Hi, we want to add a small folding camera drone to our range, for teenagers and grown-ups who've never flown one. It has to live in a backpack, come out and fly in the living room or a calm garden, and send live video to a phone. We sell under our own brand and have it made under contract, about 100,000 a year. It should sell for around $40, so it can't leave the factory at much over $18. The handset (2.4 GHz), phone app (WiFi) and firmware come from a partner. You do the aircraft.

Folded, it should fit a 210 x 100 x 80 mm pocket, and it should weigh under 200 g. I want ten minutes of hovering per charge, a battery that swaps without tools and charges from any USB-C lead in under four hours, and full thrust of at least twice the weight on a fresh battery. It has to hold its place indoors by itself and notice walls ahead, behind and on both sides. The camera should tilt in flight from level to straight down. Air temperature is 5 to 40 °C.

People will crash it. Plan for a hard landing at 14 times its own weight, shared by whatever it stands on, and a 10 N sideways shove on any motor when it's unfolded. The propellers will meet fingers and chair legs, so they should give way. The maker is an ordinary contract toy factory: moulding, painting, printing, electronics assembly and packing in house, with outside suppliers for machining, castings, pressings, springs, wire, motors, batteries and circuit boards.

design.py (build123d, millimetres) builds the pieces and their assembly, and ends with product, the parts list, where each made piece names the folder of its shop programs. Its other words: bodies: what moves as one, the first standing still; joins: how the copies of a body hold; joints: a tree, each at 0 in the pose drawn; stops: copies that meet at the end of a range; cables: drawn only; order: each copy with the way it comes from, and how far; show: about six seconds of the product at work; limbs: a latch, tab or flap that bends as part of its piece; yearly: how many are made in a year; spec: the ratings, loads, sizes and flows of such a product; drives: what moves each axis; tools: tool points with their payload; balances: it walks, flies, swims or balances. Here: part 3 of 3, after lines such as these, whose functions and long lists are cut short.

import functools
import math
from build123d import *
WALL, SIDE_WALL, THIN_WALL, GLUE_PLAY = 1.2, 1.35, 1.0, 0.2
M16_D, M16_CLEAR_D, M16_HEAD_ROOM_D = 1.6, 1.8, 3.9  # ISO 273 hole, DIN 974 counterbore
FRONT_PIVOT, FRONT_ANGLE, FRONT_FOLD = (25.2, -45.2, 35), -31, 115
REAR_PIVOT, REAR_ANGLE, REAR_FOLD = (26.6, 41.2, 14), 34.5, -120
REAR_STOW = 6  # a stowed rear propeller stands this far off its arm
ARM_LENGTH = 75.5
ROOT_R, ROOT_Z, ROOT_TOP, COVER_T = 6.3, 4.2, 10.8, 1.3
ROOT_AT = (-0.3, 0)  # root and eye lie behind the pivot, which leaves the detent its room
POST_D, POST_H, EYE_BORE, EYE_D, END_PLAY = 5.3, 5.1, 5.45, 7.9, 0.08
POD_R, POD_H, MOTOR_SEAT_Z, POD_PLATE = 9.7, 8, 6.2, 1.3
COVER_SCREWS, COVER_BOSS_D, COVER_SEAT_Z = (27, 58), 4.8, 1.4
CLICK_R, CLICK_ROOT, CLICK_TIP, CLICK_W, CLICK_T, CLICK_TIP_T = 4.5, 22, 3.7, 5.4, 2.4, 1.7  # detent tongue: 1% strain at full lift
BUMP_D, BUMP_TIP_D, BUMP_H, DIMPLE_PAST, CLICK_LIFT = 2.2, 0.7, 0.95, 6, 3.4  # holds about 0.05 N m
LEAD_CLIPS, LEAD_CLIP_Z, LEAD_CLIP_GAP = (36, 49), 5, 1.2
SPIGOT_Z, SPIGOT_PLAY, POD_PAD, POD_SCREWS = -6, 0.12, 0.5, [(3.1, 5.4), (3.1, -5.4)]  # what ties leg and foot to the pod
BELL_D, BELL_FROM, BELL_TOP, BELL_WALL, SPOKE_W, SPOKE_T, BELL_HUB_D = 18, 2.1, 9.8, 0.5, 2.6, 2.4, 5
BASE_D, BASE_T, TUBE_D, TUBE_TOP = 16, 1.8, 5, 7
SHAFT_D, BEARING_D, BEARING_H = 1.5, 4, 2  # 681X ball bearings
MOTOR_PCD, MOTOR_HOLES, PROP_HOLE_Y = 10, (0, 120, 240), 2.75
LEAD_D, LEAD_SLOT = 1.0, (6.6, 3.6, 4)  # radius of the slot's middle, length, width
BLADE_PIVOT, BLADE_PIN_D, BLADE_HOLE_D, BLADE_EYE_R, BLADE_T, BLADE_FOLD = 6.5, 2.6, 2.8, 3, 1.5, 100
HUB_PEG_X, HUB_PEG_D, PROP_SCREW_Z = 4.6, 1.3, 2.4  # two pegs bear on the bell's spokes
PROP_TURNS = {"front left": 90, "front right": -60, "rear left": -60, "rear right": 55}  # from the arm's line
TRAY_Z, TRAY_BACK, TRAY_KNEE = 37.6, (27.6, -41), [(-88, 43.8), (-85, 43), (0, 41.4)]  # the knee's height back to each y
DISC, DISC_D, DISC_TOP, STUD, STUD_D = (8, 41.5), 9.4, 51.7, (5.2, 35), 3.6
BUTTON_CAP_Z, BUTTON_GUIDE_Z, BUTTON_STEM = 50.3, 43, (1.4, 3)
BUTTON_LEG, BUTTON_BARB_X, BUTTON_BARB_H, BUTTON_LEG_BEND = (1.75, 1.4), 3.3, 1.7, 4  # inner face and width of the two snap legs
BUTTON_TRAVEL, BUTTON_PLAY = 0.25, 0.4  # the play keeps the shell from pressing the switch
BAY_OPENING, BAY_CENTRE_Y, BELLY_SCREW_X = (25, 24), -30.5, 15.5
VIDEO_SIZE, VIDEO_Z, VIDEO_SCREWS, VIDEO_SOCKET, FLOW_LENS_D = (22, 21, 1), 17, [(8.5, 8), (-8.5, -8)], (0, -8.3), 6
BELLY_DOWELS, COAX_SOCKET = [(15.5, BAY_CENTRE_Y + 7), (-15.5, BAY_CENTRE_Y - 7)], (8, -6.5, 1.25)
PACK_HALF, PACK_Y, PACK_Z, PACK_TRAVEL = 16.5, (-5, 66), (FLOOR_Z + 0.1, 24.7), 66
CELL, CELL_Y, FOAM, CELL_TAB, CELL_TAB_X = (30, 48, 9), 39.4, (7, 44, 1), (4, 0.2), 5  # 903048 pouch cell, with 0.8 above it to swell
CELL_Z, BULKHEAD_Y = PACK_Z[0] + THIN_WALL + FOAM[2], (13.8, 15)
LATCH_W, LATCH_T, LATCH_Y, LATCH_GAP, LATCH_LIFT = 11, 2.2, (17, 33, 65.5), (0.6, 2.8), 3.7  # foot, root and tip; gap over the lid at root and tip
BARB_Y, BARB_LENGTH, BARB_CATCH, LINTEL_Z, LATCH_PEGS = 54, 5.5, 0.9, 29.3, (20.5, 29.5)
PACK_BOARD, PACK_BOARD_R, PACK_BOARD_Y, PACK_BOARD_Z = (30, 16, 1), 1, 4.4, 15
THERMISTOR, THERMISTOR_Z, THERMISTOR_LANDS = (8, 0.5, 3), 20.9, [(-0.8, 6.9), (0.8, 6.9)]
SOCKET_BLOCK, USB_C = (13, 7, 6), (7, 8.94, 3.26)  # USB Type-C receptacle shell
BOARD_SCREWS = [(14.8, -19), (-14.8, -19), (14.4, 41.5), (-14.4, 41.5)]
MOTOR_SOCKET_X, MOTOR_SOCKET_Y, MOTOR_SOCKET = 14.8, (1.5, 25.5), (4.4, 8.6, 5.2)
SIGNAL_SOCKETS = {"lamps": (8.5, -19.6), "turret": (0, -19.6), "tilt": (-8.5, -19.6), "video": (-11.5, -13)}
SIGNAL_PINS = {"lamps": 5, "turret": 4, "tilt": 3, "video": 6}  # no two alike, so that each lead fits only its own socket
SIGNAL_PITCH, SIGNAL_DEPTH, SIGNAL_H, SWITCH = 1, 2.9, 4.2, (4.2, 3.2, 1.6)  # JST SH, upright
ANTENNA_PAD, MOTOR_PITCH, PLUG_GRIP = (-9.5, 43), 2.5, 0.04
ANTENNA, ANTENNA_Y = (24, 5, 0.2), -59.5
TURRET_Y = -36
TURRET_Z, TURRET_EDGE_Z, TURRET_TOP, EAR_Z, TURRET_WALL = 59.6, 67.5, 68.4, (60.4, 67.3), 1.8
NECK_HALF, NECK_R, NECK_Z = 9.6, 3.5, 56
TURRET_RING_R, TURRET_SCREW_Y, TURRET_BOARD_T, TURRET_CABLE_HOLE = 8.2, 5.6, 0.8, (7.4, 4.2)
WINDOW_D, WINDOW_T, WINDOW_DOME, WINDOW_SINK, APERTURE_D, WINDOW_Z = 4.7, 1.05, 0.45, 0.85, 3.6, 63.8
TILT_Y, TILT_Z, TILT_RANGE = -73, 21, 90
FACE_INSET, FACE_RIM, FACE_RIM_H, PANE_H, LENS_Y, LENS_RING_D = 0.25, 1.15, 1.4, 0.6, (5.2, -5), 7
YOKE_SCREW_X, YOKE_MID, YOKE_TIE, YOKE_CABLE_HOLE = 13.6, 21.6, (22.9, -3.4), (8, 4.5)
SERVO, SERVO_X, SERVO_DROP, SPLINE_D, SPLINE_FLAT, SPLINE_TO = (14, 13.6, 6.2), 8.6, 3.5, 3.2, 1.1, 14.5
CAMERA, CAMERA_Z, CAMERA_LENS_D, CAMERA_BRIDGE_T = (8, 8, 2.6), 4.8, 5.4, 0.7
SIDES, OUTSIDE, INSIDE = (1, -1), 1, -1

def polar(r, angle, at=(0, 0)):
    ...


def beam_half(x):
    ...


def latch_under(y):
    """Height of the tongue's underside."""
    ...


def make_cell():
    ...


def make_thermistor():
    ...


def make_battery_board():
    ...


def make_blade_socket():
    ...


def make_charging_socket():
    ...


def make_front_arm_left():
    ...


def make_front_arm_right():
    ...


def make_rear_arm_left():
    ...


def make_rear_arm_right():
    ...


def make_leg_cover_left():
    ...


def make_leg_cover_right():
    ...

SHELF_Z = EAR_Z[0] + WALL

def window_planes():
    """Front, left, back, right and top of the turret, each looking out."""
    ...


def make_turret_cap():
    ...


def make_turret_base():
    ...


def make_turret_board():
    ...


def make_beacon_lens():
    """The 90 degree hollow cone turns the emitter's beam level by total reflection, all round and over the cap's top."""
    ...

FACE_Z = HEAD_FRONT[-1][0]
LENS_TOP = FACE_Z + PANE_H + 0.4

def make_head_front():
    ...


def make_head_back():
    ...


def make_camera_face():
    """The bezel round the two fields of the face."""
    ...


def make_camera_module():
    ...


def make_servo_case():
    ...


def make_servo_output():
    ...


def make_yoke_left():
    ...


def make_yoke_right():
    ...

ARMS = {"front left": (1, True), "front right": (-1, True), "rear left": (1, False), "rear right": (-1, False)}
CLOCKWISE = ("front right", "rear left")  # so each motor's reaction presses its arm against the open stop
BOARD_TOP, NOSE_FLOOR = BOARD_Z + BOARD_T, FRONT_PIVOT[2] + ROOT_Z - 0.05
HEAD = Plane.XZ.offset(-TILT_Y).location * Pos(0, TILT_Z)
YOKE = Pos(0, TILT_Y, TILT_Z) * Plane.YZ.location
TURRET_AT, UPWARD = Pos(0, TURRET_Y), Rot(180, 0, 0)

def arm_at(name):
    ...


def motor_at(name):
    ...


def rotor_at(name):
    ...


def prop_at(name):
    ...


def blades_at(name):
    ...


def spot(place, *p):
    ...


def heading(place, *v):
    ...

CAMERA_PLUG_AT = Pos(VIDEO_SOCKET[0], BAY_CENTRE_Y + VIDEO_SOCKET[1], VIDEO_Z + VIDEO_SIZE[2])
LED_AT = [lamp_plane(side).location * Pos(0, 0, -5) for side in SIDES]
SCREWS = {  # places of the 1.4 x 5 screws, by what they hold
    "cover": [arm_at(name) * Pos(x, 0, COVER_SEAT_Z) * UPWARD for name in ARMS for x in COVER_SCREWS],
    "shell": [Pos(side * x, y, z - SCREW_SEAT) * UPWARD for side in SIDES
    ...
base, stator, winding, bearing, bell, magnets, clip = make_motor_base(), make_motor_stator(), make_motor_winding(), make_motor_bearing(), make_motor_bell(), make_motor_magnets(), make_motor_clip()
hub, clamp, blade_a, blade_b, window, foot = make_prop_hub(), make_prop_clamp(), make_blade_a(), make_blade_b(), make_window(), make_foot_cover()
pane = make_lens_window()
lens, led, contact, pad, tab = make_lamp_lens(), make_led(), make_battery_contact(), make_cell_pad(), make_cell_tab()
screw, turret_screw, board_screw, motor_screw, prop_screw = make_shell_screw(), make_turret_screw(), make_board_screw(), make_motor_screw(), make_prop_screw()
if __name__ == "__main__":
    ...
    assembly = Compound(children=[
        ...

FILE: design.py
        *[Pos(side * 10, CELL_Y, PACK_Z[0] + THIN_WALL) * pad for side in SIDES],  # Cell pad
        Pos(0, CELL_Y, CELL_Z) * make_cell(),  # Cell-1
        Pos(0, CELL_Y - CELL[1] / 2, THERMISTOR_Z) * make_thermistor(),  # Cell thermistor-1
        *[Pos(side * CELL_TAB_X, 0) * tab for side in SIDES],  # Cell tab
        Pos(0, PACK_BOARD_Y, PACK_BOARD_Z) * make_battery_board(),  # Battery board-1
        Pos(0, PACK_BOARD_Y + (SOCKET_BLOCK[1] - PACK_BOARD[1]) / 2, PACK_BOARD_Z + PACK_BOARD[2]) * make_blade_socket(),  # Blade socket-1
        Pos(PACK_HALF - 0.2, PACK_BOARD_Y, PACK_BOARD_Z + PACK_BOARD[2]) * make_charging_socket(),  # Charging socket-1
        arm_at("front left") * make_front_arm_left(),  # Front arm left-1
        arm_at("front right") * make_front_arm_right(),  # Front arm right-1
        arm_at("rear left") * make_rear_arm_left(),  # Rear arm left-1
        arm_at("rear right") * make_rear_arm_right(),  # Rear arm right-1
        arm_at("front left") * make_leg_cover_left(),  # Leg cover left-1
        arm_at("front right") * make_leg_cover_right(),  # Leg cover right-1
        *[arm_at(name) * foot for name in ("rear left", "rear right")],  # Foot cover
        *[arm_at(name) * Pos(ARM_LENGTH + x, y, COVER_SEAT_Z) * UPWARD * board_screw for name in ("rear left", "rear right") for x, y in POD_SCREWS],  # Foot screw
        *[motor_at(name) * base for name in ARMS],  # Motor base
        *[motor_at(name) * stator for name in ARMS],  # Motor stator
        *[motor_at(name) * winding for name in ARMS],  # Motor winding
        *[motor_at(name) * Pos(0, 0, z) * bearing for name in ARMS for z in (0, TUBE_TOP - BEARING_H)],  # Motor bearing
        *[rotor_at(name) * bell for name in ARMS],  # Motor bell
        *[rotor_at(name) * magnets for name in ARMS],  # Motor magnets
        *[rotor_at(name) * clip for name in ARMS],  # Shaft clip
        *[motor_at(name) * Pos(*polar(MOTOR_PCD / 2, a), -POD_PLATE) * UPWARD * motor_screw for name in ARMS for a in MOTOR_HOLES],  # Motor screw
        *[prop_at(name) * clamp for name in ARMS],  # Propeller clamp
        *[prop_at(name) * hub for name in ARMS],  # Propeller hub
        *[at * blade_a for name in ARMS if name not in CLOCKWISE for at in blades_at(name)],  # Blade A
        *[at * blade_b for name in CLOCKWISE for at in blades_at(name)],  # Blade B
        *[prop_at(name) * Pos(0, side * PROP_HOLE_Y, PROP_SCREW_Z) * prop_screw for name in ARMS for side in SIDES],  # Propeller screw
        TURRET_AT * make_turret_base(),  # Turret base-1
        TURRET_AT * Pos(0, 0, SHELF_Z) * make_turret_board(),  # Turret board-1
        TURRET_AT * make_turret_cap(),  # Turret cap-1
        *[TURRET_AT * plane.location * Pos(0, 0, -WINDOW_SINK) * window for plane in window_planes()[:4]],  # Sensor window
        TURRET_AT * Pos(0, 0, TURRET_TOP - WINDOW_SINK) * make_beacon_lens(),  # Beacon lens-1
        *[TURRET_AT * Pos(0, side * TURRET_SCREW_Y, NECK_Z - 2) * UPWARD * turret_screw for side in SIDES],  # Turret screw
        YOKE * make_yoke_left(),  # Yoke left-1
        YOKE * make_yoke_right(),  # Yoke right-1
        HEAD * make_head_front(),  # Head front-1
        HEAD * make_head_back(),  # Head back-1
        HEAD * Pos(0, 0, FACE_Z) * make_camera_face(),  # Camera face-1
        *[HEAD * Pos(0, y, LENS_TOP - WINDOW_SINK) * pane for y in LENS_Y],  # Lens window
        HEAD * Pos(0, LENS_Y[0], CAMERA_Z) * make_camera_module(),  # Camera module-1
        HEAD * make_servo_case(),  # Tilt servo-1
        YOKE * make_servo_output(),  # Servo output-1
        *[Pos(*at, BOARD_TOP) * board_screw for at in BOARD_SCREWS],  # Board screw
        *[at * screw for places in SCREWS.values() for at in places],  # Screw
    ])


# ---------------------------------------------------------------- the product
def copies(name, *numbers):
    return [f"{name}-{n}" for n in numbers]


def screws(use):
    first = 1 + sum(len(places) for places in list(SCREWS.values())[:list(SCREWS).index(use)])
    return copies("Screw", *range(first, first + len(SCREWS[use])))


def moulded(folder, finish, material="ABS"):
    return {"folder": folder, "material": material, "finish": finish}


def motor_part(material, finish, grams, **more):
    return {"bought": "brushless outrunner motor 1503, 4000 rpm/V, 3.7 V 6 A", "material": material, "finish": finish, "grams": grams, **more}


def signal_part(kind, use, grams_a_pin):
    pins = SIGNAL_PINS[use]
    return {"bought": f"keyed {kind}, {pins} pins at 1.0 mm, 1 A", "material": "plastic", "finish": "white plastic", "grams": round(pins * grams_a_pin, 2)}


def tapped(at, z0, z1):
    return {"male": False, "d": M16_D, "pitch": 0.35, "from": [*at, z0], "to": [*at, z1]}


GREY, BLACK, UP, DOWN = "#a3a4a1 paint", "#26272a plastic", [0, 0, 1], [0, 0, -1]
SERVO_NAME, SWITCH_NAME = "micro servo 2 g, 3.7 V, 0.02 N m, with potentiometer", "tactile switch 4.2 x 3.2, 1.6 N, with return dome"
CELL_NAME = "lithium polymer pouch cell 903048, 3.7 V 1300 mAh 25C"
CONNECTORS = {"lamps": "Lamp", "turret": "Signal", "tilt": "Servo", "video": "Video"}
pieces = {
    "Lower shell": moulded("lower_shell", GREY), "Upper shell": moulded("upper_shell", GREY), "Belly cover": moulded("belly_cover", GREY),
    "Nose band": moulded("nose_band", "#3a3c40 plastic"), "Lamp lens": moulded("lamp_lens", "clear", "PC"),
    "Battery tunnel": moulded("battery_tunnel", BLACK), "Power button": moulded("power_button", GREY),
    "Battery case": moulded("battery_case", "#8f918f plastic"), "Battery lid": moulded("battery_lid", "#8f918f plastic"),
    "Battery latch": moulded("battery_latch", "#8f918f plastic"),
    "Battery contact": {"folder": "battery_contact", "material": "brass C260", "finish": "gold"},
    "Cell pad": {"folder": "cell_pad", "material": "foam", "finish": "black foam"},
    "Barometer foam": {"folder": "barometer_foam", "material": "foam", "finish": "black foam"},
    "Front arm left": moulded("front_arm_left", GREY), "Front arm right": moulded("front_arm_right", GREY),
    "Rear arm left": moulded("rear_arm_left", GREY), "Rear arm right": moulded("rear_arm_right", GREY),
    "Leg cover left": moulded("leg_cover_left", GREY), "Leg cover right": moulded("leg_cover_right", GREY), "Foot cover": moulded("foot_cover", GREY),
    "Propeller clamp": moulded("prop_clamp", "#55575a plastic", "PC"), "Propeller hub": moulded("prop_hub", "#55575a plastic", "PC"),
    "Blade A": moulded("blade_a", "#77797c plastic", "PP"), "Blade B": moulded("blade_b", "#77797c plastic", "PP"),
    "Turret base": moulded("turret_base", BLACK), "Turret cap": moulded("turret_cap", "#35363a plastic"),
    "Sensor window": moulded("window", "#121216 plastic", "PC"), "Beacon lens": moulded("beacon_lens", "#121216 plastic", "PC"),  # both in a black grade that passes infrared
    "Lens window": {"folder": "lens_window", "material": "PC", "finish": "clear"},
    "Yoke left": moulded("yoke_left", BLACK), "Yoke right": moulded("yoke_right", BLACK),
    "Head front": moulded("head_front", BLACK), "Head back": moulded("head_back", BLACK), "Camera face": moulded("camera_face", "#c8cacc paint"),
    "Main board": {"folder": "main_board", "material": "FR4", "finish": "#17407a plastic"}, "Turret board": {"folder": "turret_board", "material": "FR4", "finish": "black plastic"},
    "Battery board": {"folder": "battery_board", "material": "FR4", "finish": "#1d6b3a plastic"},
    "Motor base": motor_part("aluminium", "#2c2c2e paint", 0.95, threads=[tapped(polar(MOTOR_PCD / 2, a), 0, BASE_T) for a in MOTOR_HOLES]),
    "Motor stator": motor_part("steel", "dark grey paint", 1.75), "Motor winding": motor_part("copper", "copper", 1.8),
    "Motor bearing": motor_part("steel", "steel", 0.12), "Motor magnets": motor_part("steel", "nickel", 1.0), "Shaft clip": motor_part("steel", "steel", 0.01),
    "Motor bell": motor_part("steel", "chrome", 2.2, threads=[tapped((0, side * PROP_HOLE_Y), BELL_TOP, BELL_TOP - SPOKE_T) for side in SIDES]),
    "Tilt servo": {"bought": SERVO_NAME, "material": "plastic", "finish": "#24457c plastic", "grams": 1.9},
    "Servo output": {"bought": SERVO_NAME, "material": "plastic", "finish": "white plastic", "grams": 0.1},
    "Camera module": {"bought": "USB camera module 720p MJPEG, 8 x 8, 3.3 V, with bridge chip and shielded four-core lead", "material": "plastic", "finish": "black plastic", "grams": 0.6},
    "Video module": {"bought": "WiFi video module 3.7 V 1.2 W with USB camera port and optical-flow camera", "material": "FR4", "finish": "green paint", "grams": 2.6},
    "WiFi antenna": {"bought": "self-adhesive foil antenna 2.4 GHz, 24 x 5, with coaxial lead and U.FL plug", "material": "copper", "finish": "copper", "grams": 0.1},
    "Cell": {"bought": CELL_NAME, "material": "aluminium", "finish": "aluminium", "grams": 27},
    "Cell tab": {"bought": CELL_NAME, "material": "copper", "finish": "nickel", "grams": 0.05},
    "Cell thermistor": {"bought": "film NTC thermistor 10k, B 3435, with two leads", "material": "plastic", "finish": "orange plastic", "grams": 0.03},
    "Blade socket": {"bought": "battery blade socket, 2 poles at 8 mm, funnelled, 25 A", "material": "plastic", "finish": "black plastic", "grams": 0.7},
    "Charging socket": {"bought": "USB-C receptacle, 6 pins, 3 A", "material": "steel", "finish": "steel", "grams": 0.5},
    "Nose lamp": {"bought": "LED 3", "finish": "clear"},
    "Power switch": {"bought": SWITCH_NAME, "material": "plastic", "finish": "steel", "grams": 0.05},
    "Switch plunger": {"bought": SWITCH_NAME, "material": "plastic", "finish": "black plastic", "grams": 0.01},
    "Motor socket": {"bought": "keyed header, 3 pins at 2.5 mm, 6.5 A", "material": "plastic", "finish": "white plastic", "grams": 0.25},
    "Motor plug": {"bought": "keyed plug, 3 pins at 2.5 mm, 6.5 A", "material": "plastic", "finish": "white plastic", "grams": 0.25},
    **{f"{name} socket": signal_part("header", use, 0.02) for use, name in CONNECTORS.items()},
    **{f"{name} plug": signal_part("plug", use, 0.0125) for use, name in CONNECTORS.items()},
    "Screw": {"bought": "TAPPING 1.4x5"}, "Board screw": {"bought": "TAPPING 1.4x4"}, "Foot screw": {"bought": "TAPPING 1.4x4"}, "Turret screw": {"bought": "TAPPING 1.4x7"},
    "Motor screw": {"bought": "ISO7045 M1.6x3"}, "Propeller screw": {"bought": "ISO7045 M1.6x4"},  # both with a thread-locking patch
}

ARM_COPY = dict(zip(ARMS, ("Front arm left-1", "Front arm right-1", "Rear arm left-1", "Rear arm right-1")))
COVER_COPY = dict(zip(ARMS, ("Leg cover left-1", "Leg cover right-1", "Foot cover-1", "Foot cover-2")))
BLADE_COPIES = dict(zip(ARMS, (copies("Blade A", 1, 2), copies("Blade B", 1, 2), copies("Blade B", 3, 4), copies("Blade A", 3, 4))))
HEAD_COPIES = ["Head front-1", "Head back-1", "Camera face-1", "Lens window-1", "Lens window-2", "Camera module-1", "Tilt servo-1", *screws("head")]
PACK_COPIES = ["Battery case-1", "Battery lid-1", "Battery latch-1", "Cell pad-1", "Cell pad-2", "Cell-1", "Cell tab-1", "Cell tab-2", "Cell thermistor-1", "Battery board-1", "Blade socket-1", "Charging socket-1"]
bodies = {"frame": ["Lower shell-1"], "camera": HEAD_COPIES, "battery": PACK_COPIES, "button": ["Power button-1", "Switch plunger-1"]}
joints, stops, limbs, drives, cables, arm_steps, prop_steps = [], [], [], [], [], [], []


def fold_of(name):
    return FRONT_FOLD if ARMS[name][1] else REAR_FOLD


def stow_angle(name):
    """The propeller lies along its arm; a rear one is turned a little away from the hull."""
    side, front = ARMS[name]
    return -PROP_TURNS[name] - (0 if front else side * REAR_STOW)


def stowed(name):
    return {f"{name} rotor": stow_angle(name)}

for n, (name, (side, front)) in enumerate(ARMS.items(), 1):
    arm_copy, cover_copy, pair = ARM_COPY[name], COVER_COPY[name], (2 * n - 1, 2 * n)
    fixed = [f"Motor base-{n}", f"Motor stator-{n}", f"Motor winding-{n}", *copies("Motor bearing", *pair)]
    turning = [f"Motor bell-{n}", f"Motor magnets-{n}", f"Shaft clip-{n}"]
    motor_screws, cover_screws = copies("Motor screw", 3 * n - 2, 3 * n - 1, 3 * n), screws("cover")[2 * n - 2:2 * n]
    if not front:
        cover_screws += copies("Foot screw", 2 * n - 5, 2 * n - 4)
    bodies[f"{name} arm"] = [arm_copy, cover_copy, *fixed, *motor_screws, *cover_screws]
    bodies[f"{name} rotor"] = [*turning, f"Propeller clamp-{n}", f"Propeller hub-{n}", *copies("Propeller screw", *pair)]
    behind = name.replace("front", "rear")
    first = {**stowed(behind), f"{behind} detent": CLICK_LIFT, f"{behind} fold": REAR_FOLD} if front else {}
    joints += [{"name": f"{name} fold", "type": "hinge", "on": "frame", "moves": f"{name} arm", "at": spot(arm_at(name), 0, 0, ROOT_Z + 3), "axis": [0, 0, side],
                "range": sorted((0, fold_of(name))), "after": {**stowed(name), **first, f"{name} detent": CLICK_LIFT}, "holds_by": [cover_copy, "Lower shell-1"]},
               {"name": f"{name} rotor", "type": "hinge", "on": f"{name} arm", "moves": f"{name} rotor", "at": spot(motor_at(name), 0, 0, TUBE_TOP / 2), "axis": UP}]
    stops += [{"joint": f"{name} fold", "at": at, "between": [arm_copy, "Lower shell-1"]} for at in (0, fold_of(name))]
    limbs.append({"name": f"{name} detent", "of": cover_copy, "box": [[CLICK_TIP - 0.2, -CLICK_W / 2 - 0.3, -0.5], [CLICK_ROOT - 0.1, CLICK_W / 2 + 0.3, ROOT_Z + CLICK_T + 0.5]],
                  "at": spot(arm_at(name), CLICK_ROOT - 0.1, 0, CLICK_T / 2), "axis": heading(arm_at(name), 0, 1, 0), "range": [0, CLICK_LIFT]})
    # 4000 rpm/V at 3.7 V; 2.4 mN m an ampere at 4 A for good and 6 A at most
    drives.append({"joint": f"{name} rotor", "by": [f"Motor stator-{n}", f"Motor magnets-{n}"], "rated": 0.0095, "peak": 0.014, "speed": 88800, "brake": False})
    for k, (copy, at) in enumerate(zip(BLADE_COPIES[name], blades_at(name)), 1):
        bodies[f"{name} blade {k}"] = [copy]
        joints.append({"name": f"{name} blade {k}", "type": "hinge", "on": f"{name} rotor", "moves": f"{name} blade {k}", "at": spot(at, 0, 0, 0), "axis": UP,
                       "range": [-BLADE_FOLD, BLADE_FOLD], "holds_by": "load"})
    arm_steps.append({"group": f"{name} arm", "steps": [
        {"put": [arm_copy]}, {"put": fixed + turning, "from": UP, "travel": 20}, {"put": motor_screws, "from": DOWN, "travel": 15},
        {"put": [cover_copy], "from": DOWN, "travel": 15}, {"put": cover_screws, "from": DOWN, "travel": 15}]})
    prop_steps += [{"put": [f"Propeller hub-{n}"], "from": UP, "travel": 10}, {"put": BLADE_COPIES[name], "from": UP, "travel": 10},
                   {"put": [f"Propeller clamp-{n}"], "from": UP, "travel": 10}, {"put": copies("Propeller screw", *pair), "from": UP, "travel": 10}]

joints += [
    {"name": "camera tilt", "type": "hinge", "on": "frame", "moves": "camera", "at": [0, TILT_Y, TILT_Z], "axis": [1, 0, 0], "range": [0, TILT_RANGE]},
    {"name": "battery", "type": "slide", "on": "frame", "moves": "battery", "at": [0, CELL_Y, sum(PACK_Z) / 2], "axis": [0, 1, 0], "range": [0, PACK_TRAVEL],
     "comes_out": True, "after": {"battery latch": LATCH_LIFT}, "holds_by": ["Battery latch-1", "Upper shell-1"]},
    {"name": "power button", "type": "slide", "on": "frame", "moves": "button", "at": [*DISC, BUTTON_CAP_Z], "axis": DOWN, "range": [-BUTTON_PLAY, BUTTON_TRAVEL],
     "holds_by": ["Switch plunger-1", "Power switch-1"]},
]
stops += [{"joint": "battery", "at": 0, "between": ["Battery case-1", "Battery tunnel-1"]}, {"joint": "power button", "at": -BUTTON_PLAY, "between": ["button leg left", "Upper shell-1"]},
          {"joint": "power button", "at": BUTTON_TRAVEL, "between": ["Switch plunger-1", "Power switch-1"]}]
limbs.append({"name": "battery latch", "of": "Battery latch-1", "box": [[-LATCH_W / 2 - 0.4, LATCH_Y[1], PACK_Z[1]], [LATCH_W / 2 + 0.4, LATCH_Y[2] + 0.4, LINTEL_Z + 2]],
              "at": [0, LATCH_Y[1], latch_under(LATCH_Y[1]) + LATCH_T / 2], "axis": [-1, 0, 0], "range": [0, LATCH_LIFT]})
for side, name in zip(SIDES, ("left", "right")):  # they give way as the button is pushed in
    x0, x1 = sorted((side * (BUTTON_LEG[0] - 0.3), side * (BUTTON_BARB_X + 0.3)))
    limbs.append({"name": f"button leg {name}", "of": "Power button-1", "box": [[x0, -BUTTON_LEG[1], BUTTON_GUIDE_Z - 3], [x1, BUTTON_LEG[1], BUTTON_CAP_Z - 0.1]],
                  "at": [DISC[0] + side * (BUTTON_LEG[0] + 0.45), DISC[1], BUTTON_CAP_Z - 0.1], "axis": [0, side, 0], "range": [0, BUTTON_LEG_BEND]})
drives.append({"joint": "camera tilt", "by": ["Servo output-1", "Tilt servo-1"], "rated": 0.008, "peak": 0.02, "speed": 45, "brake": False})

BOARD_SOCKETS = [*copies("Motor socket", 1, 2, 3, 4), *[f"{name} socket-1" for name in CONNECTORS.values()]]
BOARD_PLUGS = [copy.replace("socket", "plug") for copy in BOARD_SOCKETS]
joins = [
    *[[f"Lamp lens-{n}", "Nose band-1", "glue"] for n in (1, 2)], *[[f"Nose lamp-{n}", f"Lamp lens-{n}", "glue"] for n in (1, 2)],
    *[[f"Sensor window-{n}", "Turret cap-1", "glue"] for n in range(1, 5)], ["Beacon lens-1", "Turret cap-1", "glue"], *[[f"Lens window-{n}", "Head front-1", "glue"] for n in (1, 2)],
    ["Camera face-1", "Head front-1", "glue"], ["Camera module-1", "Head front-1", "glue"],
    *[[f"Battery contact-{n}", "Main board-1", "solder"] for n in (1, 2)], ["Power switch-1", "Main board-1", "solder"], ["Barometer foam-1", "Main board-1", "glue"],
    *[[copy, "Main board-1", "solder"] for copy in BOARD_SOCKETS], ["Signal socket-2", "Turret board-1", "solder"],
    *[[*pair, "press"] for pair in zip(BOARD_PLUGS, BOARD_SOCKETS)], ["Signal plug-2", "Signal socket-2", "press"],
    ["Signal plug-3", "Video module-1", "press"],
    ["Servo output-1", "Yoke left-1", "press"], ["Cell thermistor-1", "Cell-1", "glue"],
    *[[f"Cell pad-{n}", other, "glue"] for n in (1, 2) for other in ("Battery case-1", "Cell-1")],
    *[[copy, "Battery board-1", "solder"] for copy in ("Cell tab-1", "Cell tab-2", "Blade socket-1", "Charging socket-1")],
    ["WiFi antenna-1", "Lower shell-1", "glue"], ["Battery board-1", "Battery case-1", "glue"],
    ["Battery lid-1", "Battery case-1", "weld"], ["Battery latch-1", "Battery lid-1", "weld"],
]


def put(names, way, travel):
    return {"put": [names] if isinstance(names, str) else names, "from": way, "travel": travel}


FORE, AFT = [0, -1, 0], [0, 1, 0]
order = [
    {"put": ["Lower shell-1"]},
    {"group": "camera unit", "steps": [
        {"put": ["Head front-1"]}, put("Camera module-1", AFT, 15), put(["Tilt servo-1", "Servo output-1"], AFT, 15), put("Head back-1", AFT, 15), put(screws("head"), AFT, 15),
        put("Camera face-1", FORE, 10), put(copies("Lens window", 1, 2), FORE, 10), put("Yoke left-1", [1, 0, 0], 20), put("Yoke right-1", [-1, 0, 0], 20), put(screws("tie"), [1, 0, 0], 25)]},
    put("@camera unit", DOWN, 40), put(screws("yoke"), UP, 20), put("WiFi antenna-1", UP, 20),
    {"group": "belly", "steps": [{"put": ["Belly cover-1"]}, put("Video module-1", UP, 15), put(screws("video"), UP, 15)]},
    put("@belly", DOWN, 20), put(screws("belly"), DOWN, 15), put("Signal plug-3", UP, 10),
    {"group": "nose", "steps": [{"put": ["Nose band-1"]}, *[step for n, at in enumerate(LED_AT, 1) for step in (
        put(f"Lamp lens-{n}", heading(at, 0, 0, 1), 10), put(f"Nose lamp-{n}", heading(at, 0, 0, -1), 8))]]},
    put("@nose", UP, 15), put("Battery tunnel-1", UP, 30), put(screws("tunnel"), UP, 15),
    {"group": "board", "steps": [{"put": ["Main board-1"]}, put(copies("Battery contact", 1, 2), DOWN, 10), put(["Power switch-1", "Switch plunger-1"], UP, 10),
                                 put(BOARD_SOCKETS, UP, 10), put("Barometer foam-1", UP, 10)]},
    put("@board", UP, 30), put(copies("Board screw", 1, 2, 3, 4), UP, 15),
    *[step for name, group in zip(ARMS, arm_steps) for step in (group, put(f"@{name} arm", UP, 40))],
    put(BOARD_PLUGS, UP, 10),
    {"group": "turret board", "steps": [{"put": ["Turret board-1"]}, put("Signal socket-2", DOWN, 10), put("Signal plug-2", DOWN, 10)]},
    {"group": "top", "steps": [
        {"put": ["Upper shell-1"]}, put("Turret base-1", UP, 15), put("@turret board", UP, 15), put("Turret cap-1", UP, 15), put(copies("Turret screw", 1, 2), DOWN, 30),
        *[put(f"Sensor window-{n}", list(plane.z_dir), 6) for n, plane in enumerate(window_planes()[:4], 1)], put("Beacon lens-1", UP, 6)]},
    put("@top", UP, 40), put(screws("shell"), DOWN, 40), put("Power button-1", UP, 25),  # a nest holds the shells together, upside down, for their screws
    *prop_steps,
    {"group": "battery board", "steps": [{"put": ["Battery board-1"]}, put(["Blade socket-1", "Charging socket-1"], UP, 10)]},
    {"group": "cell", "steps": [{"put": ["Cell-1", "Cell tab-1", "Cell tab-2"]}, put("Cell thermistor-1", FORE, 10)]},
    {"group": "lid", "steps": [{"put": ["Battery lid-1"]}, put("Battery latch-1", UP, 10)]},
    {"group": "battery", "steps": [{"put": ["Battery case-1"]}, put(copies("Cell pad", 1, 2), UP, 15), put("@battery board", UP, 15), put("@cell", UP, 15), put("@lid", UP, 10)]},
    put("@battery", AFT, PACK_TRAVEL + 4),
]

# Supply rails
#   VBAT 3.7 V, 6.7 A in a hover (8200 rpm), 18 A at full throttle (2.3 times the weight in thrust on a fresh cell) and 24 A at the drives' peak: cell, battery board
#        (0.5 A charger with its lamp and a thermistor on the cell; protection of 2.1 milliohm that trips at 48 A cold and 34 A hot),
#        two blade contacts, planes of the main board. The speed controllers sleep on it.
#   +3V  3.0 V, 0.15 A: regulator U1 on VBAT, started by the power button, which carries only its enable current, and held by the controller.
#        A long press drops it. It feeds controller, radio, gyro, barometer and turret.
#        Without throttle pulses, as after the handset's stop command or with this rail off, all twelve bridges turn off.
#   VSW  3.7 V, 0.6 A: VBAT through Q1 and the 1.1 A resettable fuse F1, for the video module, the tilt servo and the lamps.
# Loads and sensors
#   Each motor: three half bridges (15 milliohm through two switches, 0.7 W hot at the peak of 6 A) and a speed controller that reads the back EMF; three leads through the arm to J3 to J6, with a
#   loop for the 13 mm that folding draws in. The plug passes end first through the slot in the pod.
#   Tilt servo and its potentiometer: pulse output on J9, through the right trunnion. Front camera: USB lead to the video module, the same way.
#   Video module with the flow camera: serial port on J10. Turret: one serial wire on J8, long enough to lay the upper shell aside.
#   Turret's sensors: one infrared emitter under the beacon lens, and a 38 kHz receiver behind each of the four windows.
#   Lamps: 47 ohm each on J7, switched by Q27, so that they blink for pairing, calibration and a low cell.
#   J7 to J10 have 5, 4, 3 and 6 pins, so their leads cannot be swapped; the last way of J7 and the outer two of J10 stay empty.
#   A wire antenna for the radio, a foil antenna for the video.
def lead(d, finish, *points):
    cables.append({"d": d, "finish": finish, "through": [list(p) for p in points]})


def fixed_at(side, *rows):
    return [("frame", [side * x, y, z], [side * u, v, w]) for x, y, z, u, v, w in rows]


def carried(body, place, side, *rows):
    return [(body, spot(place, x, side * y, z), heading(place, u, side * v, w)) for x, y, z, u, v, w in rows]


MOTOR_PLUG_TOP, SIGNAL_PLUG_TOP = BOARD_TOP + MOTOR_SOCKET[2] + 1, BOARD_TOP + SIGNAL_H + 1
for name, (side, front) in ARMS.items():
    for k, colour in zip((-1, 0, 1), ("red plastic", "black plastic", "white plastic")):
        s, lane, pin_y = 1.1 * k, (EYE_D / 2 + ROOT_R - THIN_WALL) / 2, MOTOR_SOCKET_Y[not front] + k * MOTOR_PITCH
        inside = carried(f"{name} arm", arm_at(name), -side if front else side,
                         (ARM_LENGTH - 6, s, 8, -0.1, 0, -1), (ARM_LENGTH - 10, s, 3.6, -1, 0, 0), (COVER_SCREWS[1], 2.6, 5 + s, -1, 0.1, 0.2),
                         *[(x, beam_half(x) - WALL - 0.1 - LEAD_CLIP_GAP / 2, 7.2 + s, -1, 0, 0) for x in LEAD_CLIPS[::-1]], (COVER_SCREWS[0] + 1, 2.7, 8 + s, -1, 0, 0),
                         (CLICK_ROOT - 1, 1.2 + s, 8.3, -1, 0, 0), (9, 1.2 + s, 8.3, -1, 0, 0), (4.8, 2.3 + 0.5 * s, 7.6 + 0.75 * s, -1, 0.3, 0),
                         *[(*polar(lane, a, ROOT_AT), 7.25 + s, *polar(1, a + 90), 0) for a in (60, 90, 120, 150)], (ROOT_AT[0] - ROOT_R + 0.1, 0.2, 7.25 + s, -1, -0.7, 0))
        if front:
            way = fixed_at(side, (17 + s, -38.5, 39, 0, 0.2, -1), (17 + s, -32.5, 27, 0, 1, 0), (17 + s, -26.5, 37, 0, 0.1, 1), (16 + s, -19, 43, 0, 1, 0), (MOTOR_SOCKET_X, pin_y - 5, 42 + s, 0, 1, 0))
        else:
            way = fixed_at(side, (19.3, 32.6 + s, 27.5, 0, 0, 1), (19.2, 32.6 + s, 37, 0, 0, 1), (12, 32.6 + s, 44, -1, 0, 0), (3.5, (32.6 + s + pin_y) / 2, 43.5, 0, -1, 0), (10, pin_y, 42, 1, 0, 0))
        lead(LEAD_D, colour, *inside, *way, *fixed_at(side, (MOTOR_SOCKET_X, pin_y, MOTOR_PLUG_TOP, 0, 0, -1)))


def into(socket_name, dx=0):
    x, y = SIGNAL_SOCKETS[socket_name]
    return fixed_at(1, (x + dx, y, SIGNAL_PLUG_TOP, 0, 0, -1))


def through_yoke(dz, dx):
    """From the right trunnion along cheek and bridge, and up through the nose floor."""
    return fixed_at(-1, (10.5, TILT_Y - 0.4, TILT_Z + dz, 1, 0, 0), (14.2, TILT_Y + 4, TILT_Z + dz, 0, 1, 0), (13.6, TILT_Y + 16, TILT_Z + 1.5 + dz, -0.1, 1, 0),
                    (8.5, TILT_Y + YOKE_MID, TILT_Z + 3.5 + dz, -1, 0, 0.4), (dx, TILT_Y + YOKE_MID, TRAY_Z - 2, 0, 0, 1), (dx, TILT_Y + YOKE_MID, TRAY_Z + 1.5, 0, 0.1, 1))


for k, colour in zip((-1, 0, 1), ("brown plastic", "red plastic", "orange plastic")):
    s = 0.55 * k
    lead(0.5, colour, ("camera", [SERVO_X - SERVO[0], TILT_Y - 0.4, TILT_Z - 0.65 + s], [-1, 0, 0]), *through_yoke(s - 0.65, s - 0.9),
         *fixed_at(1, (s - 2, -40, 44.5, -0.2, 1, 0), (s - 7, -26, 41, -0.2, 1, -0.2)), *into("tilt", k))
lead(1.2, "black plastic", ("camera", [-CAMERA[0] / 2, TILT_Y - CAMERA_Z - 0.5, TILT_Z + LENS_Y[0] - 2], [-1, 0.3, -0.2]), *through_yoke(0.8, 0.8),
     *fixed_at(1, (-2.5, -46, 43, -0.2, 1, 0), (-3, -39, 34, 0, 0, -1)),
     ("frame", spot(CAMERA_PLUG_AT, 0, 0, SIGNAL_H + 1), DOWN))
for s, colour in zip((-1.5, -0.5, 0.5, 1.5), ("red plastic", "black plastic", "yellow plastic", "blue plastic")):
    lead(0.6, colour, *fixed_at(1, (s - 8.5, -27, VIDEO_Z + VIDEO_SIZE[2], 0, 0, 1), (s - 12, -27, 33, 0, 0, 1), (s - 12.5, -20, 41.5, 0, 1, 0)), *into("video", s))
    lead(0.6, colour, *fixed_at(1, (s, TURRET_Y, SHELF_Z - SIGNAL_H - 1, 0, 0, -1), (s, TURRET_Y, 51, 0, 0, -1), (s, -28, 48, 0, 1, 0), (s, 8, 47, 0, 1, 0), (s, 12, 43.5, 0, 0, -1),
                                (s, 8, 40, 0, -1, 0), (s, -15, 40, 0, -1, 0)), *into("turret", s))
for side, at in zip(SIDES, LED_AT):
    for k, colour in ((1, "red plastic"), (-1, "black plastic")):
        lead(0.6, colour, ("frame", spot(at, 1.25 * k, 0, -4), heading(at, 0, 0, -1)), *fixed_at(1, (7 * side + 1, -62, 46.7 + 0.6 * k, 0, 1, 0), (7 + side - k / 2, -28, 44 + 0.6 * k, 0, 1, -0.2)),
             *into("lamps", side - (k + 1) / 2))
for x, y in THERMISTOR_LANDS:
    lead(0.3, "black plastic", ("battery", [x, CELL_Y - CELL[1] / 2 - THERMISTOR[1], THERMISTOR_Z], FORE), ("battery", [x, PACK_BOARD_Y + y, PACK_BOARD_Z + PACK_BOARD[2]], DOWN))
lead(0.7, "white plastic", *fixed_at(1, (*ANTENNA_PAD, BOARD_TOP, 0, 0, 1), (ANTENNA_PAD[0], ANTENNA_PAD[1] - 8, 44, 0, -1, 0.2), (ANTENNA_PAD[0], ANTENNA_PAD[1] - 21, 46, 0, -1, 0)))
lead(0.8, "grey plastic", *fixed_at(1, (COAX_SOCKET[0], BAY_CENTRE_Y + COAX_SOCKET[1], VIDEO_Z + VIDEO_SIZE[2] + COAX_SOCKET[2], 0, 0, 1), (9, -36, 36, 0, 0, 1), (9, -44, 43, 0, -1, 0), (9, ANTENNA_Y + 4, 43, 0, -1, 0),
                                    (9, ANTENNA_Y, NOSE_FLOOR + ANTENNA[2], 0, 0, -1)))


def spun(turns):
    return {f"{name} rotor": (-360 if name in CLOCKWISE else 360) * turns + stow_angle(name) for name in ARMS}


def folded(front, part):
    return {f"{name} fold": part * fold_of(name) for name in ARMS if ARMS[name][1] == front}


def detents(lift):
    return {"move": {f"{name} detent": lift for name in ARMS}, "seconds": 0.05}


def swung(angle):
    """The blades trail on their pins until the rotors fling them open."""
    return {f"{name} blade {k}": angle if name in CLOCKWISE else -angle for name in ARMS for k in (1, 2)}


product = {
    "name": "Foldable camera quadcopter", "yearly": 100000, "pieces": pieces, "bodies": bodies, "joins": joins, "joints": joints, "stops": stops,
    "limbs": limbs, "drives": drives, "cables": cables, "order": order, "balances": True,
    "tools": [{"on": "Head front-1", "at": spot(HEAD, 0, LENS_Y[0], FACE_Z), "payload_kg": 0}],  # it carries nothing but its camera
    "show": [{"light": True, "seconds": 0.2}, {"move": {**spun(0), **swung(60)}, "seconds": 0.4}, {"move": {**spun(1), **swung(0)}, "seconds": 0.5, "steady": True},
             {"move": {**spun(4), "camera tilt": TILT_RANGE}, "seconds": 1.2, "steady": True}, {"move": {**spun(7), "camera tilt": 0}, "seconds": 1.2, "steady": True},
             detents(CLICK_LIFT), {"move": folded(False, 1), "seconds": 0.7}, {"move": folded(True, 1), "seconds": 0.7}, detents(0),
             detents(CLICK_LIFT), {"move": folded(True, 0), "seconds": 0.6}, {"move": folded(False, 0), "seconds": 0.6}, detents(0)],
    "spec": {"grams": 155, "volts": 3.7, "watts": 24, "run_hours": 0.17,
             # full thrust on a fresh cell, a hard landing at 14 times the weight, and each pod pushed against its open stop (the roots yield from about 11 N)
             "loads": [*[{"on": f"Propeller hub-{n}", "newtons": 1, "way": UP} for n in range(1, 5)], *[{"on": cover, "newtons": 6, "way": UP} for cover in COVER_COPY.values()],
                       *[{"on": f"Motor base-{n}", "newtons": 10, "way": heading(arm_at(name), 0, -side if front else side, 0)} for n, (name, (side, front)) in enumerate(ARMS.items(), 1)]]},
}
